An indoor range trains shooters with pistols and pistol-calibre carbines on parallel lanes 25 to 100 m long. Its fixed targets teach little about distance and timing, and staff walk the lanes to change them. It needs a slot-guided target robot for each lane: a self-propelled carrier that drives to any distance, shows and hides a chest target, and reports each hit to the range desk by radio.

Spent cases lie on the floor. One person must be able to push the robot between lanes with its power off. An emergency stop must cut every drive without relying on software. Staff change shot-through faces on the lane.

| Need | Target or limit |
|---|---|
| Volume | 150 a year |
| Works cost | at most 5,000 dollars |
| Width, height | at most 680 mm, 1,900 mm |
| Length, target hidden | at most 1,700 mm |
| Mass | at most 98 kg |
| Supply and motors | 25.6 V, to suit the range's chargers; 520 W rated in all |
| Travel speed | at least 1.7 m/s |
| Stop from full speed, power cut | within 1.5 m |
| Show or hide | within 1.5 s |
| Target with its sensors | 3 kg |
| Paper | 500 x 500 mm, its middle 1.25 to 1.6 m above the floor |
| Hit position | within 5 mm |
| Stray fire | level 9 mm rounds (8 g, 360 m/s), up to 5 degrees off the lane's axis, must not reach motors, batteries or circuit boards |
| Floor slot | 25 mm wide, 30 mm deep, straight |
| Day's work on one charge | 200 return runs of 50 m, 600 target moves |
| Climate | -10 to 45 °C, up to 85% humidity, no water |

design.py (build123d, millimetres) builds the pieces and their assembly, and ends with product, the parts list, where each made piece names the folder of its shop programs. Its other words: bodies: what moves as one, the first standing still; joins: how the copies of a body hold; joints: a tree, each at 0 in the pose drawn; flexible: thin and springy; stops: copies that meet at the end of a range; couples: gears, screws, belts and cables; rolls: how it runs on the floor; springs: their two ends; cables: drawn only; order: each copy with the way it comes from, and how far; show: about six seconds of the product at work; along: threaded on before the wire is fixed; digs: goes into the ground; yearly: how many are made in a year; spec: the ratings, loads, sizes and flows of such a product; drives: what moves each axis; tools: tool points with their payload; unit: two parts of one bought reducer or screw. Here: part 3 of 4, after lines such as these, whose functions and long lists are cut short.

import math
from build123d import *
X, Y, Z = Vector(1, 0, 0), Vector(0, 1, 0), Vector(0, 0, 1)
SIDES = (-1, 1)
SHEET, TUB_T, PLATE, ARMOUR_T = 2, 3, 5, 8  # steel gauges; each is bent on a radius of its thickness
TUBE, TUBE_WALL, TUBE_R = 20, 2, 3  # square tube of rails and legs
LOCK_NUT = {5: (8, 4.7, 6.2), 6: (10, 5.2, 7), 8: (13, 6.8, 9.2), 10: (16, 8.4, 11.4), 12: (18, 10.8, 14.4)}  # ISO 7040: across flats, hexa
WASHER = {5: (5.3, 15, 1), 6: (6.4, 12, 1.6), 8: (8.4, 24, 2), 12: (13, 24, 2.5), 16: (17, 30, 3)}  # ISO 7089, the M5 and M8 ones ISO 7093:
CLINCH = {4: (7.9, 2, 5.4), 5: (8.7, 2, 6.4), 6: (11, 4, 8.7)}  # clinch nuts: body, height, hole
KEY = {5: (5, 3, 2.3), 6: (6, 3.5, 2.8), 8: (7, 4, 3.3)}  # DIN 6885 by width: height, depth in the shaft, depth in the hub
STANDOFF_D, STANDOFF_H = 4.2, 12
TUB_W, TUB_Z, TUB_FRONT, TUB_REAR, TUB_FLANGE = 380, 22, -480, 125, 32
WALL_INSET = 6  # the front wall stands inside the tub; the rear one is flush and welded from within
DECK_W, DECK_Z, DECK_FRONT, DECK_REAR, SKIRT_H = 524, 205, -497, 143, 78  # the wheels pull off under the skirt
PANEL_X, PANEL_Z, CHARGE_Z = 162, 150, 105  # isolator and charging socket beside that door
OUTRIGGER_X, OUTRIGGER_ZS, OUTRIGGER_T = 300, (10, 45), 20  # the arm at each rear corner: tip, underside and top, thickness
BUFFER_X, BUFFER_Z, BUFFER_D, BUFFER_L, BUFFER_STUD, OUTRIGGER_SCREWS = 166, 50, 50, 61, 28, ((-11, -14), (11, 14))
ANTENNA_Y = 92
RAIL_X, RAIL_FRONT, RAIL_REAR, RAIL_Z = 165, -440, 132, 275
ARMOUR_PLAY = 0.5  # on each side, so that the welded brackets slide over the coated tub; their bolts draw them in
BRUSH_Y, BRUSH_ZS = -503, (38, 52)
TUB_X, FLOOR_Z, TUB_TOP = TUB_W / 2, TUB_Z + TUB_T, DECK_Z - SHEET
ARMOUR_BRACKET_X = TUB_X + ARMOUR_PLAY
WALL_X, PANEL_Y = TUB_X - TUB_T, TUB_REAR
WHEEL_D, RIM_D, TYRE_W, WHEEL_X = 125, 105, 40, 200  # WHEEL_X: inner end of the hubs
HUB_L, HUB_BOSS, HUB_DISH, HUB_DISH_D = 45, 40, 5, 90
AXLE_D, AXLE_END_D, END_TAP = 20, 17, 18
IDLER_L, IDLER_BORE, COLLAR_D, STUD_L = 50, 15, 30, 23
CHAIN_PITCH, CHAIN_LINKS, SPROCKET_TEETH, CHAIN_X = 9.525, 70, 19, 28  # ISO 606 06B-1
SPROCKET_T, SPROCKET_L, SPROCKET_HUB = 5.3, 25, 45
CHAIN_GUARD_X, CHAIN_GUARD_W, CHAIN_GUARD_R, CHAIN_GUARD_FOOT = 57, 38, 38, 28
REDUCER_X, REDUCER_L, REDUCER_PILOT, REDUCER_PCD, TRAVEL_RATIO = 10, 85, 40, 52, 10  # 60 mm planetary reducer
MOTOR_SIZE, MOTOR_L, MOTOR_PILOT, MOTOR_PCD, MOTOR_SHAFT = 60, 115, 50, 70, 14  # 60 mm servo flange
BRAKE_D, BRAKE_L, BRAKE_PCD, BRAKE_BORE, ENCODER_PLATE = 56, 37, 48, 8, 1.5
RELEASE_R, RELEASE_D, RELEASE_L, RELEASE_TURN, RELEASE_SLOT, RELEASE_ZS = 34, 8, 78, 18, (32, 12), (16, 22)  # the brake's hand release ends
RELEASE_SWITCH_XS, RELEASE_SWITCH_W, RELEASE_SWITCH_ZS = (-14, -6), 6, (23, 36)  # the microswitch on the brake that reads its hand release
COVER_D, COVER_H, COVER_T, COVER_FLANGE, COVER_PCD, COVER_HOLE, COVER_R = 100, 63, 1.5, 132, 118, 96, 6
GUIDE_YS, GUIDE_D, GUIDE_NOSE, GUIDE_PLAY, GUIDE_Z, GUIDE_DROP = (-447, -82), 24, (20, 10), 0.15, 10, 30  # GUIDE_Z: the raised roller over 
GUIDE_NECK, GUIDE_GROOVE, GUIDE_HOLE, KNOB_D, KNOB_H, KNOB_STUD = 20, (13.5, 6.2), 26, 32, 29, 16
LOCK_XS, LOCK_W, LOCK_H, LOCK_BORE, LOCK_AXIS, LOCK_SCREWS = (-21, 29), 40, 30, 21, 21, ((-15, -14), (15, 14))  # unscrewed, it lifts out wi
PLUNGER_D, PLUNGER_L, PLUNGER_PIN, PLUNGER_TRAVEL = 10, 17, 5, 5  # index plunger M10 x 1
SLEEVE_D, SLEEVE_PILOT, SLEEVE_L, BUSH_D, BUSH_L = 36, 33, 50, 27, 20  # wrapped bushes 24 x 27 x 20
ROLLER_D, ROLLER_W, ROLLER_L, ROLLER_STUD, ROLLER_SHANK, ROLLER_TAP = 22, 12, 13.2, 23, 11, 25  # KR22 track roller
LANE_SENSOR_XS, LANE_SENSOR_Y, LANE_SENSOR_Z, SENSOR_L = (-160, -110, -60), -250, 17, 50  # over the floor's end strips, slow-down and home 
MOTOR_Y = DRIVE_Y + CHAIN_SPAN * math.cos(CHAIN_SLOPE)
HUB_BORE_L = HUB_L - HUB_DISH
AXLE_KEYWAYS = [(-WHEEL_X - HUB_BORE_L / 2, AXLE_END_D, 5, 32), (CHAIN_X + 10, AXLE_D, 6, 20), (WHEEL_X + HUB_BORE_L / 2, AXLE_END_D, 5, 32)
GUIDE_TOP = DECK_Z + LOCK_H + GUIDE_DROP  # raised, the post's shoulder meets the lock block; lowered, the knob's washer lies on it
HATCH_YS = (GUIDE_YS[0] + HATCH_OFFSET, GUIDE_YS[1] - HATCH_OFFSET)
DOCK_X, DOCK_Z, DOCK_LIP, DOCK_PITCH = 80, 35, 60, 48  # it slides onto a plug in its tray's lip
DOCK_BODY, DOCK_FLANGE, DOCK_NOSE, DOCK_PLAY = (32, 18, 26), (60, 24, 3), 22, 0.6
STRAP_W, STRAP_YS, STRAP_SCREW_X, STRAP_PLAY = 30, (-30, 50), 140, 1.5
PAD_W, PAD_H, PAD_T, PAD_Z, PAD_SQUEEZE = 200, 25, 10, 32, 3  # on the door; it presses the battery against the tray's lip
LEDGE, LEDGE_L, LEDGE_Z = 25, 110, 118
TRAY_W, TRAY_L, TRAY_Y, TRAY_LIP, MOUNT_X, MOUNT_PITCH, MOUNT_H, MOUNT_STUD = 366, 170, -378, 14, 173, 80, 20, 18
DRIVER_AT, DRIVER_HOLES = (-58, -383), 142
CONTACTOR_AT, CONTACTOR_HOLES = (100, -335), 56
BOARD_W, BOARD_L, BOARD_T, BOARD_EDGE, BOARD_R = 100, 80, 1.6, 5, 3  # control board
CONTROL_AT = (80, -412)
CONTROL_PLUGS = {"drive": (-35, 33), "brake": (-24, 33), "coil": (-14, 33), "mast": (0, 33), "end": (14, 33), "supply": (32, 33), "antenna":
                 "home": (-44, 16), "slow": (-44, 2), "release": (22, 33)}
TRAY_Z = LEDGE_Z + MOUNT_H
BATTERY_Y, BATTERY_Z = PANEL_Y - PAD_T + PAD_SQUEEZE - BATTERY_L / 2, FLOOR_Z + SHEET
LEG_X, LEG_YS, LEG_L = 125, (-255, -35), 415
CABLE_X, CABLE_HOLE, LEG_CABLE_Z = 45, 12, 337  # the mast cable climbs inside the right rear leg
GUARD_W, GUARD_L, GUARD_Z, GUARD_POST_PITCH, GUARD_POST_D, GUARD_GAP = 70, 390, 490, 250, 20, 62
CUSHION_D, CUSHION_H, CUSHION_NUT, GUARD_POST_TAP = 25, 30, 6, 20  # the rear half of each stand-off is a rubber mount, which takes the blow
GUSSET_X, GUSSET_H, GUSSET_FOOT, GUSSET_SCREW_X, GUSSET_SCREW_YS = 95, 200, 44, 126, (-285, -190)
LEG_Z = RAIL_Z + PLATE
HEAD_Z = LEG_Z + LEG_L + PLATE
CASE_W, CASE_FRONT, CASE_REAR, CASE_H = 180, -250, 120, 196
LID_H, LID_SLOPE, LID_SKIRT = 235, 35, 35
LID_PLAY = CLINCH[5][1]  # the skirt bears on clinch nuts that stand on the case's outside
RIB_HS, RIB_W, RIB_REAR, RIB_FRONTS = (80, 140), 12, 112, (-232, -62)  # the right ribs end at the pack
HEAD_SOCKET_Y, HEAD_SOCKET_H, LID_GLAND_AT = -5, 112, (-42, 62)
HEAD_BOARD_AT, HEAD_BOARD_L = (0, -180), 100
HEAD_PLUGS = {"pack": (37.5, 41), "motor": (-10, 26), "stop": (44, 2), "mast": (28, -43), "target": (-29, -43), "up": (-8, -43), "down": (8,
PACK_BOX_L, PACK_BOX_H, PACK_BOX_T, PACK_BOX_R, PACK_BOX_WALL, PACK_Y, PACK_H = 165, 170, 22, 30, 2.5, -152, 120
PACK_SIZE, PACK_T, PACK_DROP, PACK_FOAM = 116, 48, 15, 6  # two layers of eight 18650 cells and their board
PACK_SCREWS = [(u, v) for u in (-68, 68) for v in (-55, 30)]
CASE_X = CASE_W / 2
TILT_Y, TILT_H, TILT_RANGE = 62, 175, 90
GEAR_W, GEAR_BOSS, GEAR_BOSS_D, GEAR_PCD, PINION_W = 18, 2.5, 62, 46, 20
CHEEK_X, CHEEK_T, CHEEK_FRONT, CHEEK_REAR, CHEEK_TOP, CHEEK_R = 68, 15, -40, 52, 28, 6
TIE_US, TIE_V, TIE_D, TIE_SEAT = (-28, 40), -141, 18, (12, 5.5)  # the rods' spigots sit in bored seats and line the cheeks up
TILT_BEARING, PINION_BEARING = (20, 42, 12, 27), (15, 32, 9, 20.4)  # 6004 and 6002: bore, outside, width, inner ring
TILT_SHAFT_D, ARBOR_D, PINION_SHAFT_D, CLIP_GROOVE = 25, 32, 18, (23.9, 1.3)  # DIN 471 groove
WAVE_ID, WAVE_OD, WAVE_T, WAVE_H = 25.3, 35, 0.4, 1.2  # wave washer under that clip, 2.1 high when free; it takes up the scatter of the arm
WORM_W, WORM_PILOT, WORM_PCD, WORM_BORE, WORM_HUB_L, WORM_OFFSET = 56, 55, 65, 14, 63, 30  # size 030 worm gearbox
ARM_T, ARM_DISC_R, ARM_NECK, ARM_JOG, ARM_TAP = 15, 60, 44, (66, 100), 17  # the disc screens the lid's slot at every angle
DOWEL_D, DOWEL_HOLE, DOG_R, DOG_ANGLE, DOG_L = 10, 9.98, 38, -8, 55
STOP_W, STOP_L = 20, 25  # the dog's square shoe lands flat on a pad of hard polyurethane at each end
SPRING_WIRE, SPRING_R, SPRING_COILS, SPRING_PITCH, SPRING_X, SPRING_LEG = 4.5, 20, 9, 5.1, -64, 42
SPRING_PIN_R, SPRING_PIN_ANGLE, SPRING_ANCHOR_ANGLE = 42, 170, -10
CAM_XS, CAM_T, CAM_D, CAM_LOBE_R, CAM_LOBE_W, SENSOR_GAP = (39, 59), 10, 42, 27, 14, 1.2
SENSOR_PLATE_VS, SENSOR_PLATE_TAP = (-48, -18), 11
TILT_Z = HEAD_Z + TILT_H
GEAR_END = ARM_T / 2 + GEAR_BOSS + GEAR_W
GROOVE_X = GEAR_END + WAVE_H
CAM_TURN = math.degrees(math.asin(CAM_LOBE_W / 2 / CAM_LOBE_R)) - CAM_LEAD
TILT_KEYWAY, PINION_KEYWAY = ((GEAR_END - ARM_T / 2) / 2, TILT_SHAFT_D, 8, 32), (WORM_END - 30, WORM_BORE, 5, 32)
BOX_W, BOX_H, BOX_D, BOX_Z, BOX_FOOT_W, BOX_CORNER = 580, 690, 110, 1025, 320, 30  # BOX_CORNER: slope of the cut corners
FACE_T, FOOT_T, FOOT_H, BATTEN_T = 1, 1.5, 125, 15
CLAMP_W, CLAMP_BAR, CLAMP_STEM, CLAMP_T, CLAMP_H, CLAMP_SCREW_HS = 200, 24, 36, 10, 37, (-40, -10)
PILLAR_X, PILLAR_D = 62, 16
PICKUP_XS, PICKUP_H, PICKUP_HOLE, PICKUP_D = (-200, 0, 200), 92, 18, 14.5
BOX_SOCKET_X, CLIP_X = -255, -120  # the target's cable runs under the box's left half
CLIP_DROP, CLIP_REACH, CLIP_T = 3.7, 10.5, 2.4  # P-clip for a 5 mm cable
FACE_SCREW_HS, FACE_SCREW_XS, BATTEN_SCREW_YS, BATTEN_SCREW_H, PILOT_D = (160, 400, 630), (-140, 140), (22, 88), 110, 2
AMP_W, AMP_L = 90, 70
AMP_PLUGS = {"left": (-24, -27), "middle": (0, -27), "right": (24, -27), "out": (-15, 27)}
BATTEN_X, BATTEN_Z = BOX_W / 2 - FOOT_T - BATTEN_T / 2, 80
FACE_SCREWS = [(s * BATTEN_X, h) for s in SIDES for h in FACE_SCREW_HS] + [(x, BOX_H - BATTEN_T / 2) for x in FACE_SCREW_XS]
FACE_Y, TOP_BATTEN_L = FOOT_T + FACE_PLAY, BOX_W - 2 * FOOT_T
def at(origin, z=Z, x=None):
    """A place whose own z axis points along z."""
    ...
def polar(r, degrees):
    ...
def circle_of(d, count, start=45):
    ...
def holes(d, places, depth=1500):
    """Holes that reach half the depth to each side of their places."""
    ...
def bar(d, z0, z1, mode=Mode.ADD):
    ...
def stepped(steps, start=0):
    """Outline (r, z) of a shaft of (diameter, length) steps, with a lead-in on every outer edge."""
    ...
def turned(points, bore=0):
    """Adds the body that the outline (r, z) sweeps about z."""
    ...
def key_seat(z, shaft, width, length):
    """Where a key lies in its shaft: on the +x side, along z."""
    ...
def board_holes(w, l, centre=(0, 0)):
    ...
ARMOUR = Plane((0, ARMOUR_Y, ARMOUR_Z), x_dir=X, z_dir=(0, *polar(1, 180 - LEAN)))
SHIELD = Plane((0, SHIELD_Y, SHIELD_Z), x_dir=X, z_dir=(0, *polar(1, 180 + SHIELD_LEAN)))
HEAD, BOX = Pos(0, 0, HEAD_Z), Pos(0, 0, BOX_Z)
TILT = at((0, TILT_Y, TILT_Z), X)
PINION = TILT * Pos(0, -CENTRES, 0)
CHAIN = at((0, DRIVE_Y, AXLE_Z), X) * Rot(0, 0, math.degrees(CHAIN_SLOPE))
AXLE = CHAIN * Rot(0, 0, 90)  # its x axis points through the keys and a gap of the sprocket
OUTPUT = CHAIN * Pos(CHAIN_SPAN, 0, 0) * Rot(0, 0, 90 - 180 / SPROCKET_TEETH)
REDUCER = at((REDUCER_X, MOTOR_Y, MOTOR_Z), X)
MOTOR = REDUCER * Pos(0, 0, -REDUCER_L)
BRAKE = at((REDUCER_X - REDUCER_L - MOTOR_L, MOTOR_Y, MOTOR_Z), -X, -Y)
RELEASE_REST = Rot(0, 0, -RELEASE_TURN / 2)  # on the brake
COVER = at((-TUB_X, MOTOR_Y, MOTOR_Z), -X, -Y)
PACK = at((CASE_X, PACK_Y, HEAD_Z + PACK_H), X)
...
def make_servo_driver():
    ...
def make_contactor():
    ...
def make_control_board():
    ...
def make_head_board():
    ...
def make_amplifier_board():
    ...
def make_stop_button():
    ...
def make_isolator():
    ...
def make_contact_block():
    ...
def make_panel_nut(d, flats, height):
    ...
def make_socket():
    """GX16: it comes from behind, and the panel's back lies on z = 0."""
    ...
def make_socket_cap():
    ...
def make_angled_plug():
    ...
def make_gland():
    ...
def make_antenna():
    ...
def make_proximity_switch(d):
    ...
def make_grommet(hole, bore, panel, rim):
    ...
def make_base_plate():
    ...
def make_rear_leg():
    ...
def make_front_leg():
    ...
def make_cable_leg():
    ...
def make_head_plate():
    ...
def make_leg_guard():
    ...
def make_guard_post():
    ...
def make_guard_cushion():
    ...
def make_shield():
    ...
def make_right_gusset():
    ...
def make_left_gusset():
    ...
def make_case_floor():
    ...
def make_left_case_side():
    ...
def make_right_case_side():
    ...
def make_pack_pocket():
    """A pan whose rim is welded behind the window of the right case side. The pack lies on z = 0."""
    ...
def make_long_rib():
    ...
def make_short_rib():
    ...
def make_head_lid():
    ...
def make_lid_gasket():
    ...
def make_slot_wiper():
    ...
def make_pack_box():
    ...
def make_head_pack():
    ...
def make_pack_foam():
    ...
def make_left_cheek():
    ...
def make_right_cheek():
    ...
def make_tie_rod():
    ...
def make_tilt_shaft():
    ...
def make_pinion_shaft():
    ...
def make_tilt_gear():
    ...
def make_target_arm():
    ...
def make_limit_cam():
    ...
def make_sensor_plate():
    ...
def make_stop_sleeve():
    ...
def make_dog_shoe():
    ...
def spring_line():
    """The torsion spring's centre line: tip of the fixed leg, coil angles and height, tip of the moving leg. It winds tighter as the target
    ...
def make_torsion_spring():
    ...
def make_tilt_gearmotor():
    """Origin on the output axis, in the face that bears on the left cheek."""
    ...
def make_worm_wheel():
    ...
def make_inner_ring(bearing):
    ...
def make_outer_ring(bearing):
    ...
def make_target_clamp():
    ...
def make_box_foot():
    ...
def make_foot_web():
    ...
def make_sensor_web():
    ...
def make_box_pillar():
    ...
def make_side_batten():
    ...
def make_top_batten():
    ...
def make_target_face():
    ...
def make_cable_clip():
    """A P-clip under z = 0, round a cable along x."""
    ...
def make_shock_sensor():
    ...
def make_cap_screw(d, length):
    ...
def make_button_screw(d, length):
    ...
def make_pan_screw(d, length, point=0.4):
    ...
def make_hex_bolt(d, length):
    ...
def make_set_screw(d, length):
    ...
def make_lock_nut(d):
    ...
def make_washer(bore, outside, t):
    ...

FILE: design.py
def make_wave_washer():
    wave = (WAVE_H - WAVE_T) / 2
    rims = [Edge.make_spline([Vector(*polar(d / 2, a), wave + wave * math.cos(math.radians(3 * a))) for a in range(0, 360, 10)], periodic=True) for d in (WAVE_ID, WAVE_OD)]
    with BuildPart() as washer:
        extrude(Face.make_surface_from_curves(*rims), WAVE_T, dir=Z)
    return washer.part


def make_clinch_nut(d):
    with BuildPart() as nut:
        bar(CLINCH[d][0], 0, CLINCH[d][1])
        bar(CLINCH[d][2], -0.9, 0)
        holes(d, [(0, 0)])
    return nut.part


def make_standoff():
    with BuildPart() as standoff:
        bar(STANDOFF_D, 0, STANDOFF_H)
        holes(3, [(0, 0)])
    return standoff.part

def make_dowel(length):
    with BuildPart() as dowel:
        turned(stepped([(DOWEL_D, length)]))
    return dowel.part


def make_key(width, length):
    with BuildPart() as key:
        with BuildSketch():
            SlotOverall(length, width)
        extrude(amount=KEY[width][0])
    return key.part


def make_circlip():
    with BuildPart() as clip:
        with BuildSketch():
            with Locations((0.9, 0)):
                Circle(CLIP_GROOVE[0] / 2 + 2.1)
            with Locations((-14, 0)):
                RectangleRounded(5, 12, 2)
            Circle(CLIP_GROOVE[0] / 2, mode=Mode.SUBTRACT)
            with Locations((-14, 0)):
                Rectangle(10, 2, mode=Mode.SUBTRACT)
            with Locations((-14.2, -3.5), (-14.2, 3.5)):
                Circle(1, mode=Mode.SUBTRACT)
        extrude(amount=1.2)
    return clip.part


# ================================================================ assembly
def on(place, points, z=0):
    return [place * Pos(*p, z) for p in points]


def raised(places, z):
    return [place * Pos(0, 0, z) for place in places]


def under(places, z=0):
    """The places that look the other way, z behind the given ones."""
    return [place * Pos(0, 0, -z) * FLIP for place in places]


def level(points, z):
    return on(Location(), points, z)


MAIN_SWITCH, CHARGE_SOCKET = (at((PANEL_X, PANEL_Y, z), Y) for z in (PANEL_Z, CHARGE_Z))
REAR_WALL = at((0, PANEL_Y, FLOOR_Z), -Y)
BUFFERS = [at((s * BUFFER_X, PANEL_Y + OUTRIGGER_T, BUFFER_Z), Y) for s in SIDES]
LOCKS = level([(0, y) for y in GUIDE_YS], DECK_Z)
KNOBS = raised(LOCKS, GUIDE_TOP - DECK_Z)
BATTERY = Pos(0, BATTERY_Y, BATTERY_Z)
BATTERY_PLUG = BATTERY * DOCK
STUBS = raised(IDLERS, TUB_X - WHEEL_X)
LANE_SENSORS = [(x, LANE_SENSOR_Y) for x in LANE_SENSOR_XS]
SPROCKETS = raised([AXLE, OUTPUT], CHAIN_X)
SOCKETS = [CHARGE_SOCKET, HEAD_SOCKET, PACK_SOCKET, BOX * BOX_SOCKET]
SOCKET_BACKS = [place * Pos(0, 0, -t) for place, t in zip(SOCKETS, (TUB_T, SHEET, SHEET, FOOT_T))]
GLANDS = [Pos(CABLE_X, LEG_YS[1], DECK_Z), Pos(*LID_GLAND_AT, HEAD_Z + LID_H)]
ANTENNA = Pos(0, ANTENNA_Y, DECK_Z)
STANDOFFS = (level(board_holes(BOARD_W, BOARD_L, CONTROL_AT), TRAY_Z) + level(board_holes(BOARD_W, HEAD_BOARD_L, HEAD_BOARD_AT), HEAD_Z)
             + level(board_holes(AMP_W, AMP_L, (0, BOX_D / 2)), BOX_Z))
GUARD_POSTS = [at((s * LEG_X, LEG_YS[0] - TUBE / 2, z), Y) for s in SIDES for z in GUARD_ZS]
LID_SCREWS = [HEAD * place for place in LID_SCREW_PLACES]
TILT_BEARINGS = raised([TILT], -CHEEK_X - TILT_BEARING[2]) + raised([TILT], CHEEK_X)
CAMS = [TILT * Pos(0, 0, x) * Rot(0, 0, 180 + turn) for x, turn in zip(CAM_XS, (-CAM_TURN, TILT_RANGE + CAM_TURN))]
CAM_SCREWS = [place * at((0, -TILT_SHAFT_D / 2 - 8, 0), -Y) for place in CAMS]
LIMIT_SWITCHES = [at((x, TILT_Y - CAM_LOBE_R - SENSOR_GAP, TILT_Z), -Y) for x in CAM_XS]
SENSOR_PLATE = at((0, TILT_Y + CHEEK_FRONT, TILT_Z), -Y)
SPRING = TILT * Pos(0, 0, SPRING_X)
BATTEN_BOLTS = [BOX * place for place in BATTEN_SCREW_PLACES]
FRONT = at((0, 0, BOX_Z), -Y)  # the target's face
PILLARS = [(s * PILLAR_X, CLAMP_H) for s in SIDES]
PICKUPS = [(x, PICKUP_H) for x in PICKUP_XS]

if __name__ == "__main__":
    rail, rail_post, ledge, armour_bracket, brush, buffer = make_rail(), make_rail_post(), make_ledge(), make_armour_bracket(), make_brush(), make_buffer()
    hub, tyre, tread, idler_centre, idler_bearings, stub_axle = make_wheel_hub(), make_tyre(RIM_D + 0.1), make_tyre(RIM_D), make_idler_centre(), make_idler_bearings(), make_stub_axle()
    unit_housing, unit_outer, unit_inner, unit_grub = make_unit_housing(), make_unit_outer_ring(), make_unit_inner_ring(), make_set_screw(6, 5)
    guide_sleeve, guide_bush, guide_post, roller_stud, guide_roller = make_guide_sleeve(), make_guide_bush(), make_guide_post(), make_roller_stud(), make_guide_roller()
    outrigger, lock_block, plunger_body, plunger_pin, guide_knob = make_outrigger(), make_lock_block(), make_plunger_body(), make_plunger_pin(), make_guide_knob()
    hatch, crush_sleeve, strap, rubber_mount, isolator, contact_block = make_hatch(), make_crush_sleeve(), make_battery_strap(), make_rubber_mount(), make_isolator(), make_contact_block()
    socket, socket_cap, angled_plug, gland = make_socket(), make_socket_cap(), make_angled_plug(), make_gland()
    lane_sensor, limit_switch, target_face = make_proximity_switch(12), make_proximity_switch(8), make_target_face()
    front_leg, guard, guard_post, cushion, long_rib, short_rib = make_front_leg(), make_leg_guard(), make_guard_post(), make_guard_cushion(), make_long_rib(), make_short_rib()
    plate_grommet = make_grommet(CABLE_HOLE, 9, PLATE, 17)
    tie_rod, cam, stop_sleeve, tilt_inner, tilt_outer = make_tie_rod(), make_limit_cam(), make_stop_sleeve(), make_inner_ring(TILT_BEARING), make_outer_ring(TILT_BEARING)
    pillar, side_batten, shock_sensor, sensor_grommet = make_box_pillar(), make_side_batten(), make_shock_sensor(), make_grommet(PICKUP_HOLE, 14, FOOT_T, 23)
    cap = {size: make_cap_screw(*size) for size in ((3, 45), (4, 10), (5, 12), (5, 16), (5, 35), (6, 16), (6, 30), (8, 20), (8, 25))}
    button = {size: make_button_screw(*size) for size in ((4, 8), (5, 10), (5, 25), (6, 12), (6, 16), (6, 20), (6, 25), (8, 16), (8, 25))}
    bolt = {size: make_hex_bolt(*size) for size in ((6, 25), (6, 35), (10, 25), (10, 30))}
    nut, washer, clinch = {d: make_lock_nut(d) for d in LOCK_NUT}, {d: make_washer(*WASHER[d]) for d in WASHER}, {d: make_clinch_nut(d) for d in CLINCH}
    socket_nut, gland_nut, sensor_nut, switch_nut = make_panel_nut(16, 18, 2), make_panel_nut(12, 18, 5), make_panel_nut(12, 17, 4), make_panel_nut(8, 13, 4)
    standoff, board_screw, short_screw, long_screw = make_standoff(), make_pan_screw(3, 6), make_pan_screw(2.9, 13, 2.4), make_pan_screw(2.9, 32, 2.4)
    wheel_key, sprocket_screw, cam_screw, short_dowel, long_dowel = make_key(5, 32), make_set_screw(6, 10), make_set_screw(5, 8), make_dowel(40), make_dowel(DOG_L)

    assembly = Compound(children=[
        # chassis
        Location() * make_tub(),  # Tub-1
        at((0, TUB_FRONT + WALL_INSET + TUB_T, FLOOR_Z), -Y) * make_front_wall(),  # Front wall-1
        REAR_WALL * make_rear_wall(),  # Rear wall-1
        *[at((s * WALL_X, TRAY_Y, LEDGE_Z), Y * -s, X * -s) * ledge for s in SIDES],  # Ledge
        Pos(0, 0, DECK_Z) * make_deck(),  # Deck-1
        *[at((s * RAIL_X, (RAIL_FRONT + RAIL_REAR) / 2, RAIL_Z - TUBE / 2), Y, Z) * rail for s in SIDES],  # Rail
        *[at((s * RAIL_X, y - t * TUBE / 2, DECK_Z), Z, Y * t) * rail_post for s in SIDES for t, y in zip(SIDES, (RAIL_FRONT, RAIL_REAR))],  # Rail post
        *[place * crush_sleeve for place in level(BASE_BOLTS, RAIL_Z)],  # Rail sleeve
        *[Pos(0, y, DECK_Z) * Rot(0, 0, turn) * hatch for y, turn in zip(HATCH_YS, (0, 180))],  # Hatch
        *[place * clinch[5] for place in under(level(HATCH_SCREWS, DECK_Z), SHEET)],  # Hatch nut
        *[place * button[5, 10] for place in level(HATCH_SCREWS, DECK_Z + SHEET)],  # Hatch screw
        *[place * clinch[6] for place in under(level(DECK_SCREWS, TUB_TOP), TUB_T)],  # Deck nut
        *[place * button[6, 12] for place in level(DECK_SCREWS, DECK_Z)],  # Deck screw
        *[place * clinch[6] for place in under(level(BRACKET_SCREWS + STRAP_SCREWS, TUB_Z))],  # Floor nut
        ARMOUR.location * make_lower_armour(),  # Lower armour-1
        *[at((x, 0, 0), X) * armour_bracket for x in (-ARMOUR_BRACKET_X - PLATE, ARMOUR_BRACKET_X)],  # Armour bracket
        *[place * bolt[10, 25] for place in raised(ARMOUR_BOLT_PLACES, ARMOUR_PLAY + PLATE)],  # Armour bolt
        *[place * nut[10] for place in under(ARMOUR_BOLT_PLACES, TUB_T)],  # Armour nut
        *[at((s * (ARMOUR_BRACKET_X + PLATE), BRUSH_Y, 0), X * s, Y * s) * brush for s in SIDES],  # Brush
        *[at((s * ARMOUR_BRACKET_X, BRUSH_Y, z), X * -s) * cap[5, 16] for s in SIDES for z in BRUSH_ZS],  # Brush screw
        *[place * outrigger for place in OUTRIGGERS],  # Outrigger
        *[place * cap[8, 20] for place in on(REAR_WALL, OUTRIGGER_BOLTS, TUB_T)],  # Outrigger screw
        *[place * buffer for place in BUFFERS],  # Buffer
        # wheels and guides
        *[place * unit_housing for place in UNITS],  # Flange unit housing
        *[place * unit_outer for place in UNITS],  # Flange unit outer ring
        *[place * unit_inner for place in UNITS],  # Flange unit inner ring
        *[place * grub * unit_grub for place in UNITS for grub in UNIT_GRUBS],  # Flange unit grub screw
        *[place * bolt[10, 30] for place in UNIT_BOLT_PLACES],  # Flange unit bolt
        *[place * nut[10] for place in under(UNIT_BOLT_PLACES, TUB_T + 12)],  # Flange unit nut
        AXLE * make_drive_axle(),  # Drive axle-1
        *[AXLE * key_seat(*keyway).location * wheel_key for keyway in AXLE_KEYWAYS[::2]],  # Wheel key
        AXLE * key_seat(*AXLE_KEYWAYS[1]).location * make_key(6, 20),  # Axle sprocket key-1
        *[place * washer[16] for place in under(HUBS)],  # Shoulder washer
        *[place * hub for place in HUBS],  # Wheel hub
        *[place * tyre for place in raised(HUBS, HUB_L - TYRE_W)],  # Drive tyre
        *[place * stub_axle for place in STUBS],  # Stub axle
        *[place * idler_centre for place in IDLERS],  # Idler centre
        *[place * tread for place in raised(IDLERS, (IDLER_L - TYRE_W) / 2)],  # Idler tread
        *[place * idler_bearings for place in IDLERS],  # Idler bearings
        *[place * washer[8] for place in raised(HUBS, HUB_BORE_L) + raised(IDLERS, IDLER_L)],  # Wheel washer
        *[place * button[8, 16] for place in raised(raised(HUBS, HUB_BORE_L) + raised(IDLERS, IDLER_L), WASHER[8][2])],  # Wheel screw
        *[place * washer[12] for place in under(STUBS, TUB_T)],  # Stud washer
        *[place * nut[12] for place in under(STUBS, TUB_T + WASHER[12][2])],  # Stud nut
        *[place * guide_sleeve for place in SLEEVES],  # Guide sleeve
        *[place * guide_bush for place in SLEEVES + raised(SLEEVES, SLEEVE_L - BUSH_L)],  # Guide bush
        *[place * guide_post for place in GUIDES],  # Guide post
        *[place * roller_stud for place in GUIDES],  # Roller stud
        *[place * guide_roller for place in GUIDES],  # Guide roller
        *[place * washer[8] for place in KNOBS],  # Knob washer
        *[place * guide_knob for place in raised(KNOBS, WASHER[8][2])],  # Guide knob
        *[place * lock_block for place in LOCKS],  # Lock block
        *[place * clinch[5] for place in under(level(LOCK_BLOCK_SCREWS, DECK_Z), SHEET)],  # Lock block nut
        *[place * cap[5, 35] for place in level(LOCK_BLOCK_SCREWS, DECK_Z + LOCK_H)],  # Lock block screw
        *[place * PLUNGER * plunger_body for place in LOCKS],  # Index plunger body
        *[place * PLUNGER * plunger_pin for place in LOCKS],  # Index plunger pin
        # travel drive
        SPROCKETS[0] * make_sprocket(AXLE_D, 6),  # Axle sprocket-1
        SPROCKETS[1] * make_sprocket(MOTOR_SHAFT, 5),  # Motor sprocket-1
        *[place * at((0, d / 2 + 10, SPROCKET_L / 2), Y) * sprocket_screw for place, d in zip(SPROCKETS, (AXLE_D, MOTOR_SHAFT))],  # Sprocket set screw
        CHAIN * Pos(0, 0, CHAIN_X) * make_chain(),  # Chain-1
        at((CHAIN_GUARD_X, 0, 0), X) * make_chain_guard(),  # Chain guard-1
        *[place * clinch[5] for place in under(level(CHAIN_GUARD_SCREWS, TUB_Z))],  # Chain guard nut
        *[place * button[5, 10] for place in level(CHAIN_GUARD_SCREWS, FLOOR_Z + SHEET)],  # Chain guard screw
        Pos(REDUCER_X, MOTOR_Y, FLOOR_Z) * make_motor_bracket(),  # Motor bracket-1
        *[place * washer[6] for place in level(BRACKET_SCREWS, FLOOR_Z + PLATE)],  # Bracket washer
        *[place * cap[6, 16] for place in level(BRACKET_SCREWS, FLOOR_Z + PLATE + WASHER[6][2])],  # Bracket screw
        REDUCER * make_reducer(),  # Reducer-1
        REDUCER * make_reducer_input(),  # Reducer input-1
        OUTPUT * Pos(0, 0, REDUCER_X) * make_reducer_output(),  # Reducer output-1
        OUTPUT * key_seat(CHAIN_X + 10, MOTOR_SHAFT, 5, 20).location * make_key(5, 20),  # Motor sprocket key-1
        *[place * cap[5, 16] for place in on(REDUCER, circle_of(REDUCER_PCD, 4), PLATE)],  # Reducer screw
        MOTOR * make_travel_motor(),  # Travel motor-1
        MOTOR * make_travel_rotor(),  # Travel rotor-1
        *[place * cap[5, 16] for place in on(MOTOR, circle_of(MOTOR_PCD, 4), 8)],  # Motor screw
        BRAKE * make_brake(),  # Brake-1
        BRAKE * make_brake_disc(),  # Brake disc-1
        BRAKE * RELEASE_REST * make_brake_release(),  # Brake release-1
        BRAKE * Pos(0, 0, BRAKE_L) * make_encoder(),  # Encoder-1
        BRAKE * Pos(0, 0, BRAKE_L) * make_encoder_disc(),  # Encoder disc-1
        BRAKE * Pos(0, 0, BRAKE_L) * ENCODER_GRUB * make_set_screw(3, 3),  # Encoder set screw-1
        *[place * cap[3, 45] for place in on(BRAKE, circle_of(BRAKE_PCD, 3, 90), BRAKE_L + ENCODER_PLATE)],  # Brake screw
        COVER * make_brake_cover(),  # Brake cover-1
        *[place * clinch[4] for place in under(COVER_SCREW_PLACES, TUB_T)],  # Cover nut
        *[place * button[4, 8] for place in raised(COVER_SCREW_PLACES, COVER_T)],  # Cover screw
        # supply and controls
        Pos(0, BATTERY_Y, FLOOR_Z) * make_battery_tray(),  # Battery tray-1
        BATTERY_PLUG * make_battery_plug(),  # Battery plug-1
        *[place * clinch[4] for place in under(on(BATTERY_PLUG, DOCK_HOLES), SHEET)],  # Battery plug nut
        *[place * button[4, 8] for place in on(BATTERY_PLUG, DOCK_HOLES, DOCK_FLANGE[2])],  # Battery plug screw
        BATTERY * make_battery(),  # Battery-1
        *[Pos(0, y, BATTERY_Z) * strap for y in STRAP_YS],  # Battery strap
        REAR_WALL * make_battery_door(),  # Battery door-1
        REAR_WALL * Pos(0, PAD_Z, 0) * make_battery_pad(),  # Battery pad-1
        *[place * clinch[5] for place in on(REAR_WALL, DOOR_HOLES, TUB_T)],  # Door nut
        *[place * button[5, 10] for place in under(on(REAR_WALL, DOOR_HOLES), TUB_T)],  # Door screw
        *[place * button[6, 12] for place in level(STRAP_SCREWS, BATTERY_Z + SHEET)],  # Strap screw
        *[place * rubber_mount for place in level(MOUNTS, LEDGE_Z)],  # Rubber mount
        Pos(0, 0, TRAY_Z) * make_electronics_tray(),  # Electronics tray-1
        *[place * nut[6] for place in under(level(MOUNTS, LEDGE_Z), TUB_T) + level(MOUNTS, TRAY_Z + SHEET)],  # Mount nut
        Pos(*DRIVER_AT, TRAY_Z + SHEET) * make_servo_driver(),  # Servo driver-1
        Pos(*CONTACTOR_AT, TRAY_Z + SHEET) * make_contactor(),  # Contactor-1
        *[place * clinch[4] for place in under(level(MODULE_SCREWS, TRAY_Z))],  # Module nut
        *[place * cap[4, 10] for place in level(MODULE_SCREWS, TRAY_Z + SHEET + 3)],  # Module screw
        Pos(*CONTROL_AT, TRAY_Z + STANDOFF_H) * make_control_board(),  # Control board-1
        *[place * standoff for place in STANDOFFS],  # Standoff
        *[place * board_screw for place in raised(STANDOFFS, STANDOFF_H + BOARD_T)],  # Board screw
        STOP_BUTTON * make_stop_button(),  # Stop button-1
        STOP_BUTTON * Pos(0, 0, TUB_T - SHEET) * contact_block,  # Stop contacts-1
        *[place * isolator for place in (MAIN_SWITCH, HEAD_SWITCH)],  # Isolator
        *[place * contact_block for place in (MAIN_SWITCH, HEAD_SWITCH * Pos(0, 0, TUB_T - SHEET))],  # Isolator contacts
        *[place * socket for place in SOCKET_BACKS[::2]],  # Charging socket
        *[place * socket_cap for place in SOCKETS[::2]],  # Socket cap
        *[place * socket for place in SOCKET_BACKS[1::2]],  # Signal socket
        *[place * socket_nut for place in SOCKETS],  # Socket nut
        *[place * gland for place in GLANDS],  # Cable gland
        ANTENNA * make_antenna(),  # Antenna-1
        *[place * gland_nut for place in under([*GLANDS, ANTENNA], SHEET)],  # Gland nut
        Pos(*LANE_SENSORS[0], LANE_SENSOR_Z) * lane_sensor,  # End switch-1
        *[place * lane_sensor for place in level(LANE_SENSORS[1:], LANE_SENSOR_Z)],  # Lane sensor
        *[place * sensor_nut for place in level(LANE_SENSORS, FLOOR_Z) + under(level(LANE_SENSORS, TUB_Z))],  # Lane sensor nut
        # stand and armour
        Pos(0, 0, RAIL_Z) * make_base_plate(),  # Base plate-1
        *[place * bolt[6, 35] for place in level(BASE_BOLTS, LEG_Z)],  # Base bolt
        *[place * nut[6] for place in under(level(BASE_BOLTS, RAIL_Z), TUBE)],  # Base nut
        *[place * front_leg for place in level(LEGS[:2], LEG_Z)],  # Front leg
        Pos(*LEGS[2], LEG_Z) * make_rear_leg(),  # Rear leg-1
        Pos(*LEGS[3], LEG_Z) * make_cable_leg(),  # Cable leg-1
        at((LEG_X - TUBE / 2, LEG_YS[1], LEG_CABLE_Z), X) * make_grommet(CABLE_HOLE, 8, TUBE_WALL, 16),  # Leg grommet-1
        HEAD * make_head_plate(),  # Head plate-1
        *[place * plate_grommet for place in under([Pos(CABLE_X, LEG_YS[1], LEG_Z), Pos(*LEGS[3], HEAD_Z)])],  # Plate grommet
        *[at((s * LEG_X, LEG_YS[0] - TUBE / 2 - GUARD_GAP, GUARD_Z), -Y) * guard for s in SIDES],  # Leg guard
        *[place * guard_post for place in raised(GUARD_POSTS, -CUSHION_H)],  # Guard post
        *[place * cushion for place in GUARD_POSTS],  # Guard cushion
        *[place * crush_sleeve for place in raised(GUARD_POSTS, TUBE)],  # Leg sleeve
        *[place * bolt[6, 25] for place in raised(GUARD_POSTS, TUBE)],  # Guard bolt
        SHIELD.location * make_shield(),  # Shield-1
        Pos(-GUSSET_X, 0, HEAD_Z) * make_left_gusset(),  # Left gusset-1
        Pos(GUSSET_X, 0, HEAD_Z) * make_right_gusset(),  # Right gusset-1
        *[place * cap[8, 25] for place in level(GUSSET_SCREWS, HEAD_Z + PLATE)],  # Gusset screw
        *[place * nut[8] for place in under(level(GUSSET_SCREWS, HEAD_Z), PLATE)],  # Gusset nut
        # head
        HEAD * make_case_floor(),  # Case floor-1
        at((-CASE_X, 0, HEAD_Z), X) * make_left_case_side(),  # Left case side-1
        at((CASE_X - SHEET, 0, HEAD_Z), X) * make_right_case_side(),  # Right case side-1
        PACK_SEAT * make_pack_pocket(),  # Pack pocket-1
        *[at((-CASE_X - PLATE, RIB_REAR, HEAD_Z + h), X) * long_rib for h in RIB_HS],  # Long rib
        *[at((CASE_X, RIB_REAR, HEAD_Z + h), X) * short_rib for h in RIB_HS],  # Short rib
        *[place * clinch[6] for place in level(HEAD_SCREWS, HEAD_Z + SHEET)],  # Head nut
        *[place * button[6, 12] for place in under(level(HEAD_SCREWS, HEAD_Z), PLATE)],  # Head screw
        Pos(0, 0, HEAD_Z + CASE_H) * make_lid_gasket(),  # Lid gasket-1
        Pos(0, 0, HEAD_Z + LID_H) * make_head_lid(),  # Head lid-1
        Pos(0, 0, HEAD_Z + LID_H) * make_slot_wiper(),  # Slot wiper-1
        *[place * clinch[5] for place in LID_SCREWS],  # Lid nut
        *[place * button[5, 10] for place in raised(LID_SCREWS, LID_PLAY + SHEET)],  # Lid screw
        Pos(*HEAD_BOARD_AT, HEAD_Z + STANDOFF_H) * make_head_board(),  # Head board-1
        HEAD_SOCKET * angled_plug,  # Mast plug-1
        PACK * make_pack_box(),  # Pack box-1
        PACK_SEAT * make_head_pack(),  # Head pack-1
        PACK * Pos(0, -PACK_DROP, PACK_BOX_T - PACK_BOX_WALL) * make_pack_foam(),  # Pack foam-1
        *[place * clinch[4] for place in under(on(PACK, PACK_SCREWS), SHEET)],  # Pack nut
        *[place * cap[4, 10] for place in on(PACK, PACK_SCREWS, 5)],  # Pack screw
        # tilt drive
        TILT * Pos(0, 0, -CHEEK_X) * make_left_cheek(),  # Left cheek-1
        TILT * Pos(0, 0, CHEEK_X) * make_right_cheek(),  # Right cheek-1
        *[place * button[6, 16] for place in under(level(CHEEK_SCREWS, HEAD_Z))],  # Cheek screw

        *[place * button[6, 20] for place in under(level(DRIVE_SCREWS, HEAD_Z), PLATE)],  # Drive screw
        *[TILT * Pos(u, TIE_V, 0) * tie_rod for u in TIE_US],  # Tie rod
        *[at((s * (CHEEK_X + CHEEK_T), TILT_Y + u, TILT_Z + TIE_V), X * s) * button[6, 25] for s in SIDES for u in TIE_US],  # Tie screw
        *[place * tilt_outer for place in TILT_BEARINGS],  # Tilt bearing outer ring
        *[place * tilt_inner for place in TILT_BEARINGS],  # Tilt bearing inner ring
        PINION * Pos(0, 0, CHEEK_X) * make_outer_ring(PINION_BEARING),  # Pinion bearing outer ring-1
        PINION * Pos(0, 0, CHEEK_X) * make_inner_ring(PINION_BEARING),  # Pinion bearing inner ring-1
        PINION * Pos(0, 0, -CHEEK_X) * make_tilt_gearmotor(),  # Tilt gearmotor-1
        PINION * Pos(0, 0, -CHEEK_X) * make_worm_wheel(),  # Worm wheel-1
        *[place * button[6, 25] for place in under(on(PINION, circle_of(WORM_PCD, 4)), CHEEK_X + CHEEK_T)],  # Gearmotor screw
        PINION * make_pinion_shaft(),  # Pinion shaft-1
        PINION * key_seat(*PINION_KEYWAY).location * wheel_key,  # Pinion key-1
        TILT * make_tilt_shaft(),  # Tilt shaft-1
        TILT * key_seat(*TILT_KEYWAY).location * make_key(*TILT_KEYWAY[2:]),  # Gear key-1
        TILT * Pos(0, 0, ARM_T / 2) * make_tilt_gear(),  # Tilt gear-1
        TILT * Pos(0, 0, GEAR_END) * make_wave_washer(),  # Wave washer-1
        TILT * Pos(0, 0, GROOVE_X) * make_circlip(),  # Gear circlip-1
        TILT * make_target_arm(),  # Target arm-1
        *[place * cap[6, 30] for place in under(on(TILT, circle_of(GEAR_PCD, 4)), ARM_T / 2)],  # Arm screw
        SPRING * make_torsion_spring(),  # Torsion spring-1
        TILT * Pos(*polar(SPRING_PIN_R, SPRING_ANCHOR_ANGLE), -CHEEK_X - CHEEK_T) * short_dowel,  # Spring pin-1
        TILT * Pos(*polar(SPRING_PIN_R, SPRING_PIN_ANGLE), ARM_T / 2 - 40) * short_dowel,  # Spring pin-2
        TILT * DOG * Pos(0, 0, GEAR_END - GEAR_W) * long_dowel,  # Stop dog-1
        TILT * DOG * Pos(0, 0, GEAR_END - GEAR_W + DOG_L - STOP_L) * make_dog_shoe(),  # Dog shoe-1
        *[TILT * place * short_dowel for place in raised(STOPS, CHEEK_X - STOP_L)],  # Stop pin
        *[TILT * place * stop_sleeve for place in raised(STOPS, CHEEK_X - STOP_L)],  # Stop sleeve
        *[place * cam for place in CAMS],  # Limit cam
        *[place * cam_screw for place in CAM_SCREWS],  # Cam set screw
        SENSOR_PLATE * make_sensor_plate(),  # Sensor plate-1
        *[place * cap[5, 12] for place in on(SENSOR_PLATE, [(CHEEK_X + CHEEK_T / 2, v) for v in SENSOR_PLATE_VS], TUB_T)],  # Sensor plate screw
        *[place * limit_switch for place in LIMIT_SWITCHES],  # Limit switch
        *[place * switch_nut for z in (TUB_T, -4) for place in on(SENSOR_PLATE, [(x, 0) for x in CAM_XS], z)],  # Limit switch nut
        # target box
        FRONT * make_target_clamp(),  # Target clamp-1
        *[place * button[6, 25] for place in on(FRONT, [(0, h) for h in CLAMP_SCREW_HS], CLAMP_T)],  # Clamp screw
        *[place * button[8, 25] for place in on(FRONT, PILLARS, CLAMP_T)],  # Target screw
        BOX * make_box_foot(),  # Box foot-1
        FRONT * make_sensor_web(),  # Sensor web-1
        FRONT * Pos(0, 0, FOOT_T - BOX_D) * make_foot_web(),  # Foot web-1
        *[place * pillar for place in on(FRONT, PILLARS, -BOX_D / 2)],  # Box pillar
        *[place * button[8, 16] for place in under(on(FRONT, PILLARS), BOX_D)],  # Pillar screw
        *[at((s * BATTEN_X, BOX_D / 2, BOX_Z + BATTEN_Z), Z, X * s) * side_batten for s in SIDES],  # Side batten
        Pos(0, BOX_D / 2, BOX_Z + BOX_H) * make_top_batten(),  # Top batten-1
        *[place * button[5, 25] for place in BATTEN_BOLTS],  # Batten screw
        *[place * washer[5] for place in under(BATTEN_BOLTS, FOOT_T + BATTEN_T)],  # Batten washer
        *[place * nut[5] for place in under(BATTEN_BOLTS, FOOT_T + BATTEN_T + WASHER[5][2])],  # Batten nut
        *[Pos(s * BATTEN_X, y, BOX_Z + BOX_H) * long_screw for s in SIDES for y in BATTEN_SCREW_YS],  # Top screw
        *[FRONT * Pos(0, 0, -y) * target_face for y in (FACE_Y, BOX_D - FACE_Y - FACE_T)],  # Target face
        *[place * short_screw for place in on(FRONT, FACE_SCREWS, -FACE_Y) + under(on(FRONT, FACE_SCREWS), BOX_D - FACE_Y)],  # Face screw
        *[place * sensor_grommet for place in under(on(FRONT, PICKUPS))],  # Sensor grommet
        *[place * shock_sensor for place in on(FRONT, PICKUPS)],  # Shock sensor
        Pos(0, BOX_D / 2, BOX_Z + STANDOFF_H) * make_amplifier_board(),  # Amplifier board-1
        BOX * BOX_SOCKET * angled_plug,  # Target plug-1
        Pos(CLIP_X, BOX_D / 2, BOX_Z) * make_cable_clip(),  # Cable clip-1
        Pos(*CLIP_SCREW, BOX_Z + FOOT_T) * clinch[4],  # Clip nut-1
        Pos(*CLIP_SCREW, BOX_Z - CLIP_T) * FLIP * button[4, 8],  # Clip screw-1
    ])


# ================================================================ product
GREEN, GREY, BLACK, WHITE = "#46604c paint", "#46454c paint", "#222226 paint", "#f1eee6 paint"
STEEL, WEAR, SOFT_ALLOY, ALLOY = "mild steel S235", "wear steel 450 HB", "aluminium 5052-H32", "aluminium 6061-T6"


def made(material, finish, *names):
    return {name: {"folder": name.lower().replace(" ", "_"), "material": material, "finish": finish} for name in names}


def standard(bought, *names, finish=None):
    return {name: {"bought": bought, **({"finish": finish} if finish else {})} for name in names}


def unit(bought, material, finish, grams, *threads):
    return {"bought": bought, "material": material, "finish": finish, "grams": grams, **({"threads": list(threads)} if threads else {})}


def thread(male, d, pitch, z0, z1, place=(0, 0)):
    return {"male": male, "d": d, "pitch": pitch, "from": [*place, z0], "to": [*place, z1]}


def radial_thread(d, pitch, place, depth):
    return {"male": False, "d": d, "pitch": pitch, "from": xyz(place.position), "to": xyz(point(place, 0, 0, -depth))}


def sprocket_thread(bore):
    return radial_thread(6, 1, at((0, SPROCKET_HUB / 2, SPROCKET_L / 2), Y), (SPROCKET_HUB - bore) / 2)


def copies(name, first, last=None):
    """Name-1 to Name-first, or Name-first to Name-last."""
    return [f"{name}-{k}" for k in (range(first, last + 1) if last else range(1, first + 1))]


def one(*names):
    return [name + "-1" for name in names]


def joined(how, many, to):
    return [[name, to, how] for name in many]


def xyz(v):
    return [round(c, 4) for c in v]


def put(names, *moves, **more):
    """A step of the order. The moves lead from the place of the pieces outward."""
    names = [names] if isinstance(names, str) else names
    way = {"from": xyz(moves[0].normalized()), "travel": round(moves[0].length)} if len(moves) == 1 else {"path": [xyz(move) for move in moves]} if moves else {}
    return {"put": names, **way, **more}


def group(name, *steps):
    return {"group": name, "steps": list(steps)}


def each_side(name, count, travel):
    """Two steps for copies that come from the left and from the right; a negative travel brings them from the middle."""
    return [put(copies(name, 1, count // 2), X * -travel), put(copies(name, count // 2 + 1, count), X * travel)]


def axis_of(place, travel):
    return Plane(place).z_dir * travel


def hinge(name, moves, place, axis=X, **more):
    return {"name": name, "type": "hinge", "on": "chassis", "moves": moves, "at": xyz(place.position), "axis": xyz(axis), **more}


def route(d, points, body):
    """Points and directions along straight runs, with each corner rounded on 3.2 diameters."""
    points = [Vector(p) for p in points]
    ways = [(b - a).normalized() for a, b in zip(points, points[1:])]
    marks = [(points[0], ways[0])]
    for corner, a, b in zip(points[1:], ways, ways[1:]):
        reach = 3.2 * d * math.tan(math.radians(a.get_angle(b)) / 2)
        marks += [(corner - a * reach, a), (corner + b * reach, b)]
    return [[body, xyz(p), xyz(way)] for p, way in marks + [(points[-1], ways[-1])]]


def cable(d, colour, *points, body="chassis"):
    return {"d": d, "finish": colour + " rubber", "through": route(d, points, body)}


def plug(centre, offset, seat, height):
    """The last two points of a cable that comes down from the height onto a board's plug."""
    x, y = centre[0] + offset[0], centre[1] + offset[1]
    return (x, y, height), (x, y, seat + STANDOFF_H + BOARD_T)


def control(name, height):
    return plug(CONTROL_AT, CONTROL_PLUGS[name], TRAY_Z, height)


def head(name, height):
    return plug(HEAD_BOARD_AT, HEAD_PLUGS[name], HEAD_Z, HEAD_Z + height)


def amplifier(name, height):
    return plug((0, BOX_D / 2), AMP_PLUGS[name], BOX_Z, BOX_Z + height)


def point(place, *p):
    return (place * Pos(*p)).position


POLE_Z, TERMINAL_Z, LOFT_Z, BLOCK_Z = BATTERY_Z + DOCK_Z, TRAY_Z + SHEET + 22, TUB_TOP - 13, PANEL_Z + 19  # levels of the harness
STRIP_Y, STUD_Y, POLE_Y, BLOCK_Y = DRIVER_AT[1] + 45, CONTACTOR_AT[1] + 34, BATTERY_PLUG.position.Y - DOCK_BODY[2], PANEL_Y - 33
FEED_X, LOAD_X, PLUS_X, MINUS_X = CONTACTOR_AT[0] + 10, CONTACTOR_AT[0] - 10, DRIVER_AT[0] + 36, DRIVER_AT[0] + 22
MAST_Y, BOX_PLUG = LEG_YS[1], BOX * BOX_SOCKET
RELEASE_LEAD = [point(BRAKE * RELEASE_REST, RELEASE_SWITCH_XS[0] - u, -RELEASE_R, z) for u, z in ((0, 30), (10, 30), (10, -25))]

UNIT = "two-bolt flange bearing unit, type UCFL204, bore 20, sealed"
IDLER = "polyurethane wheel 125 x 40 on a spoked aluminium centre, two ball bearings of bore 15, 250 kg"
ROLLER = "stud-type track roller KR22 with needle bearing, sealed"
REDUCER_NAME = "planetary reducer 60 mm, 10:1, 16 N m, shaft 14"
MOTOR_NAME = "brushless servo motor 60 mm, 24 V 400 W, 3000 rpm, 1.27 N m, keyed shaft at both ends"
BRAKE_NAME = "spring-applied brake 1 N m, 24 V 9 W, bore 8, 56 x 37, flange, with a latching hand release and its release microswitch, 24 V 2 A"
ENCODER_NAME = "hollow-shaft incremental encoder 40 mm, bore 8, 2500 lines, 5 V"
WORM_NAME = "worm gear motor size 030, 50:1, 24 V 120 W, 60 rpm, 10.5 N m, hollow shaft 14"
STOP_NAME = "mushroom emergency stop switch for a 22 mm hole, latching, 2 NC, 24 V 6 A"
ISOLATOR_NAME = "battery isolator switch 22 mm, 48 V 63 A"
PLUNGER_NAME = "index plunger M10x1, pin 5, travel 5, no rest position"
ENDS = ("front", "rear")
SPRING_TIPS = [xyz(point(SPRING, *tip)) for tip in spring_line()[::4]]

product = {
    "name": "Slot-guided shooting range target robot",
    "yearly": 150,
    "pieces": {
        **made(STEEL, GREEN, "Tub", "Front wall", "Rear wall", "Ledge", "Guide sleeve", "Deck", "Rail", "Rail post", "Hatch", "Battery door"),
        **{name: {"folder": "crush_sleeve", "material": STEEL, "finish": finish} for name, finish in (("Rail sleeve", GREEN), ("Leg sleeve", GREY))},
        **made(WEAR, "#68666c paint", "Lower armour"),
        **made(STEEL, "#68666c paint", "Armour bracket"),
        **made(WEAR, GREY, "Shield", "Leg guard"),
        **made(STEEL, GREY, "Left gusset", "Right gusset", "Guard post", "Base plate", "Head plate", "Front leg", "Rear leg", "Cable leg"),
        **made(SOFT_ALLOY, "#56535a paint", "Case floor", "Left case side", "Right case side", "Long rib", "Short rib", "Head lid"),
        **made(STEEL, "zinc steel", "Motor bracket", "Battery tray", "Battery strap", "Limit cam", "Sensor plate", "Dog shoe"),
        **made("structural steel S355", BLACK, "Target clamp"),
        **made("steel C45", "blackened steel", "Drive axle", "Stub axle", "Guide post", "Tilt shaft"),
        **made("alloy steel 42CrMo4", "blackened steel", "Pinion shaft", "Tilt gear"),
        **made(ALLOY, "aluminium", "Wheel hub", "Left cheek", "Right cheek", "Tie rod", "Box pillar"),
        **made(ALLOY, BLACK, "Target arm", "Outrigger", "Lock block"),
        **made(SOFT_ALLOY, "aluminium", "Electronics tray", "Chain guard"),
        **made("aluminium 3003-H14", "aluminium", "Brake cover"),
        **made(SOFT_ALLOY, WHITE, "Box foot", "Sensor web", "Foot web"),
        **made("cedar", WHITE, "Side batten", "Top batten"),
        **made("PP", "#f4f1ea plastic", "Target face"),
        **made("PA12", "#b5404f paint", "Pack box"),
        **made("rubber EPDM", "black rubber", "Slot wiper"),
        **made("TPU", "black rubber", "Stop sleeve"),
        **made("foam", "black foam", "Battery pad", "Pack foam"),
        **made("FR4", "green plastic", "Control board", "Head board", "Amplifier board"),
        **made(SOFT_ALLOY, "#56535a paint", "Pack pocket"),
        "Flange unit housing": unit(UNIT, "cast iron", "green paint", 300),
        "Flange unit outer ring": unit(UNIT, "bearing steel 100Cr6", "bright steel", 88),
        "Flange unit inner ring": unit(UNIT, "bearing steel 100Cr6", "bright steel", 72, *[radial_thread(6, 1, place, 5) for place in UNIT_GRUBS]),
        "Drive tyre": unit("polyurethane tyre 125 x 40, bonded to a 105 mm rim, 92 Shore A", "polyurethane rubber", "black rubber", 173),
        "Idler centre": unit(IDLER, "aluminium", BLACK, 405),
        "Idler tread": unit(IDLER, "polyurethane", "black rubber", 173),
        "Idler bearings": unit(IDLER, "bearing steel 100Cr6", "steel", 118),
        "Guide bush": unit("PTFE-lined steel bush, bore 24, outside 27, 20 long", "steel", "bright steel", 18),
        "Guide knob": unit("ball knob 32 with a steel stud M8 x 16, black", "bakelite", "black plastic", 32, thread(True, 8, 1.25, 0, -KNOB_STUD)),
        "Index plunger body": unit(PLUNGER_NAME, "steel", "blackened steel", 10, thread(True, PLUNGER_D, 1, -1, -PLUNGER_L)),
        "Index plunger pin": unit(PLUNGER_NAME, "steel", "black plastic", 10),
        "Roller stud": unit(ROLLER, "bearing steel 100Cr6", "steel", 26, thread(True, 10, 1, -ROLLER_SHANK, -ROLLER_STUD)),
        "Guide roller": unit(ROLLER, "bearing steel 100Cr6", "bright steel", 20),
        "Axle sprocket": unit("sprocket 06B-1, 19 teeth, bore 20, keyway 6", "steel C45", "steel", 280, sprocket_thread(AXLE_D)),
        "Motor sprocket": unit("sprocket 06B-1, 19 teeth, bore 14, keyway 5", "steel C45", "steel", 310, sprocket_thread(MOTOR_SHAFT)),
        "Chain": unit("roller chain ISO 606 06B-1, loop of 70 links with a connecting link", "steel", "grey steel", 273),
        "Reducer": unit(REDUCER_NAME, "steel", "aluminium", 650, *[thread(False, 5, 0.8, 0, -12, p) for p in circle_of(REDUCER_PCD, 4)]),
        "Reducer input": unit(REDUCER_NAME, "steel", "steel", 110),
        "Reducer output": unit(REDUCER_NAME, "steel", "steel", 290),
        "Travel motor": unit(MOTOR_NAME, "aluminium", BLACK, 1000, *[thread(False, 5, 0.8, 0, -10, p) for p in circle_of(MOTOR_PCD, 4)],
                             *[thread(False, 3, 0.5, -MOTOR_L, 10 - MOTOR_L, p) for p in circle_of(BRAKE_PCD, 3, 90)]),
        "Travel rotor": unit(MOTOR_NAME, "steel", "steel", 450),
        "Brake": unit(BRAKE_NAME, "steel", "zinc steel", 400),
        "Brake disc": unit(BRAKE_NAME, "steel", "black rubber", 30),
        "Brake release": unit(BRAKE_NAME, "steel", "zinc steel", 60),
        "Encoder": unit(ENCODER_NAME, "aluminium", "black plastic", 60),
        "Encoder disc": unit(ENCODER_NAME, "steel", "steel", 20, radial_thread(3, 0.5, ENCODER_GRUB, 3)),
        "Tilt gearmotor": unit(WORM_NAME, "aluminium", "#3f6aa0 paint", 2200, *[thread(False, 6, 1, 0, 12, p) for p in circle_of(WORM_PCD, 4)]),
        "Worm wheel": unit(WORM_NAME, "bronze", "bronze", 330),
        "Torsion spring": unit("torsion spring, wire 4.5, mean diameter 40, 9.2 coils, 63 N mm a degree, 10 degrees of preload", "spring steel", "blackened steel", 155),
        "Battery": unit("slide-in lithium iron phosphate battery 25.6 V 40 Ah with handle, protection board, thermistor, 40 A fuse and a finger-safe socket, whose charging pins have their own diode and 7.5 A fuse",
                        "ABS", "#2a3f66 plastic", 8600),
        "Battery plug": unit("floating blind-mate battery plug, keyed, 2 poles of 50 A and 2 charging pins", "PA6-GF30", "black plastic", 45),
        "Head pack": unit("lithium iron phosphate battery pack 8S2P of 18650 cells, 25.6 V 3.6 Ah, with protection board, thermistor, 15 A fuse and a charging lead with its own diode", "PVC", "blue plastic", 780),
        "Servo driver": unit("brushless servo driver 24 V, 25 A, 50 A peak, RS-485", "aluminium", "black paint", 480),
        "Contactor": unit("DC contactor 50 A, coil 24 V 3 W", "PBT", "black plastic", 190),
        "Stop button": unit(STOP_NAME, "PA6", "red plastic", 28, thread(True, 22, 1.5, 0, -13)),
        "Stop contacts": unit(STOP_NAME, "PA6", "grey plastic", 28, thread(False, 22, 1.5, -TUB_T, -15)),
        "Isolator": unit(ISOLATOR_NAME, "PA6", "black plastic", 30, thread(True, 22, 1.5, 0, -13)),
        "Isolator contacts": unit(ISOLATOR_NAME, "PA6", "grey plastic", 70, thread(False, 22, 1.5, -TUB_T, -15)),
        "Charging socket": unit("GX16 panel socket, 2 pins, 7 A", "zinc", "chrome", 12, thread(True, 16, 1, 0, 11.5)),
        "Signal socket": unit("GX16 panel socket, 8 pins, 5 A", "zinc", "chrome", 12, thread(True, 16, 1, 0, 11.5)),
        "Socket cap": unit("GX16 screw-on dust cap", "PA6", "black plastic", 3, thread(False, 16, 1, 2.5, 9.5)),
        "Socket nut": unit("panel nut M16 x 1", "brass", "chrome", 1.4, thread(False, 16, 1, 0, 2)),
        "Mast plug": unit("GX16 angled cable plug, 8 contacts, keyed", "zinc", "chrome", 30, thread(False, 16, 1, 2.5, 10.5)),
        "Target plug": unit("GX16 angled cable plug, 8 contacts, keyed, moulded", "PVC", "black plastic", 20, thread(False, 16, 1, 2.5, 10.5)),
        "Cable gland": unit("polyamide cable gland M12 x 1.5 for a 5 mm cable, IP68", "PA6", "black plastic", 4, thread(True, 12, 1.5, 0, -7)),
        "Antenna": unit("puck antenna 433 MHz, stud M12 x 1.5", "ABS", "black plastic", 45, thread(True, 12, 1.5, 0, -9)),
        "Gland nut": unit("panel nut M12 x 1.5", "PA6", "black plastic", 1, thread(False, 12, 1.5, 0, 5)),
        "Lane sensor": unit("magnetic proximity sensor M12 x 50, 30 mm on a floor magnet, 24 V NPN", "brass", "chrome", 28, thread(True, 12, 1, 0, SENSOR_L - 8)),
        "End switch": unit("magnetic reed switch M12 x 50, normally closed, 30 mm on a floor magnet, 48 V 1 A", "brass", "chrome", 28, thread(True, 12, 1, 0, SENSOR_L - 8)),
        "Limit switch": unit("inductive proximity sensor M8 x 50, flush, 2 mm, 24 V NPN", "stainless steel 304", "chrome", 14, thread(True, 8, 1, 0, SENSOR_L - 8)),
        "Lane sensor nut": unit("panel nut M12 x 1", "brass", "chrome", 4, thread(False, 12, 1, 0, 4)),
        "Limit switch nut": unit("panel nut M8 x 1", "brass", "chrome", 3, thread(False, 8, 1, 0, 4)),
        "Cable clip": {**unit("nylon P-clip 5 mm, 10 wide, M4, black", "PA6", "black plastic", 0.6), "flexible": True},
        "Shock sensor": unit("piezoelectric shock-wave sensor 14.5 x 49", "aluminium", "black plastic", 18),
        "Sensor grommet": {**unit("rubber grommet, groove 18 x 1.5, bore 14", "rubber", "black rubber", 2), "flexible": True},
        "Leg grommet": {**unit("rubber grommet, groove 12 x 2, bore 8", "rubber", "black rubber", 1), "flexible": True},
        "Plate grommet": {**unit("rubber grommet, groove 12 x 5, bore 9", "rubber", "black rubber", 1), "flexible": True},
        "Lid gasket": unit("self-adhesive EPDM foam tape 12 x 3, 1.1 m from the roll", "foam", "black foam", 5),
        "Rubber mount": unit("rubber buffer mount 20 x 20 M6, two studs 18 mm", "rubber", "black rubber", 23, thread(True, 6, 1, 0, -MOUNT_STUD), thread(True, 6, 1, MOUNT_H, MOUNT_H + MOUNT_STUD)),
        "Guard cushion": unit("rubber buffer mount 25 x 30 M6, stud 18 mm and tapped hole", "rubber", "black rubber", 35,
                              thread(True, 6, 1, -CUSHION_H, -CUSHION_H - MOUNT_STUD), thread(False, 6, 1, 0, -CUSHION_NUT)),
        "Buffer": unit("parabolic rubber bump stop 50 x 61, stud M8 x 28", "rubber", "black rubber", 125, thread(True, 8, 1.25, 0, -BUFFER_STUD)),
        "Brush": unit("nylon block brush 55 mm, two M5 holes", "PA6", "black plastic", 40, *[thread(False, 5, 0.8, 0, 15, (0, z)) for z in BRUSH_ZS]),
        **{name: unit("parallel key DIN6885 A 5 x 5 x 32", "steel C45", "steel", 6) for name in ("Wheel key", "Pinion key")},
        "Axle sprocket key": unit("parallel key DIN6885 A 6 x 6 x 20", "steel C45", "steel", 5),
        "Motor sprocket key": unit("parallel key DIN6885 A 5 x 5 x 20", "steel C45", "steel", 4),
        "Gear key": unit("parallel key DIN6885 A 8 x 7 x 32", "steel C45", "steel", 13),
        "Gear circlip": {**unit("shaft circlip DIN 471 25 x 1.2", "spring steel", "blackened steel", 2), "flexible": True},
        "Wave washer": {**unit("wave spring washer 25 x 35 x 0.4, for 25 mm shaft, 60 N", "spring steel", "bright steel", 1.4), "flexible": True},
        **{name: unit("large washer ISO7093 M8, 8.4 x 24 x 2", "steel", "zinc steel", 6) for name in ("Wheel washer", "Knob washer")},
        "Batten washer": unit("large washer ISO7093 M5, 5.3 x 15 x 1", "steel", "zinc steel", 1),
        "Stop pin": unit("hardened dowel pin 10 m6 x 40, steel, ISO 8734", "hardened steel, 60 HRC", "ground steel", 25),
        "Stop dog": unit("hardened dowel pin 10 m6 x 55, steel, ISO 8734", "hardened steel, 60 HRC", "ground steel", 34),
        **standard("BEARING 6004", "Tilt bearing outer ring", "Tilt bearing inner ring"),
        **standard("BEARING 6002", "Pinion bearing outer ring", "Pinion bearing inner ring"),
        **standard("ISO2338 10x40", "Spring pin"),
        # Steel screws that end in a tapped hole or a clinch nut are fitted with medium threadlocker.
        **standard("ISO4762 M3x45", "Brake screw"),
        **standard("ISO4762 M4x10", "Module screw", "Pack screw"),
        **standard("ISO4762 M5x12", "Sensor plate screw"),
        **standard("ISO4762 M5x16", "Brush screw", "Reducer screw", "Motor screw"),
        **standard("ISO4762 M5x35", "Lock block screw", finish="blackened steel"),
        **standard("ISO4762 M6x16", "Bracket screw"),
        **standard("ISO4762 M6x30", "Arm screw"),
        **standard("ISO4762 M8x20", "Outrigger screw"),
        **standard("ISO4762 M8x25", "Gusset screw", finish="blackened steel"),
        **standard("ISO7380 M4x8", "Cover screw", "Clip screw", "Battery plug screw"),
        **standard("ISO7380 M5x10", "Lid screw", "Chain guard screw", "Hatch screw", "Door screw", finish="blackened steel"),
        **standard("ISO7380 M5x25", "Batten screw"),
        **standard("ISO7380 M6x12", "Deck screw", "Strap screw", "Head screw", finish="blackened steel"),
        **standard("ISO7380 M6x16", "Cheek screw"),
        **standard("ISO7380 M6x20", "Drive screw", finish="blackened steel"),
        **standard("ISO7380 M6x25", "Gearmotor screw", "Clamp screw", "Tie screw", finish="blackened steel"),
        **standard("ISO7380 M8x16", "Wheel screw", "Pillar screw", finish="blackened steel"),
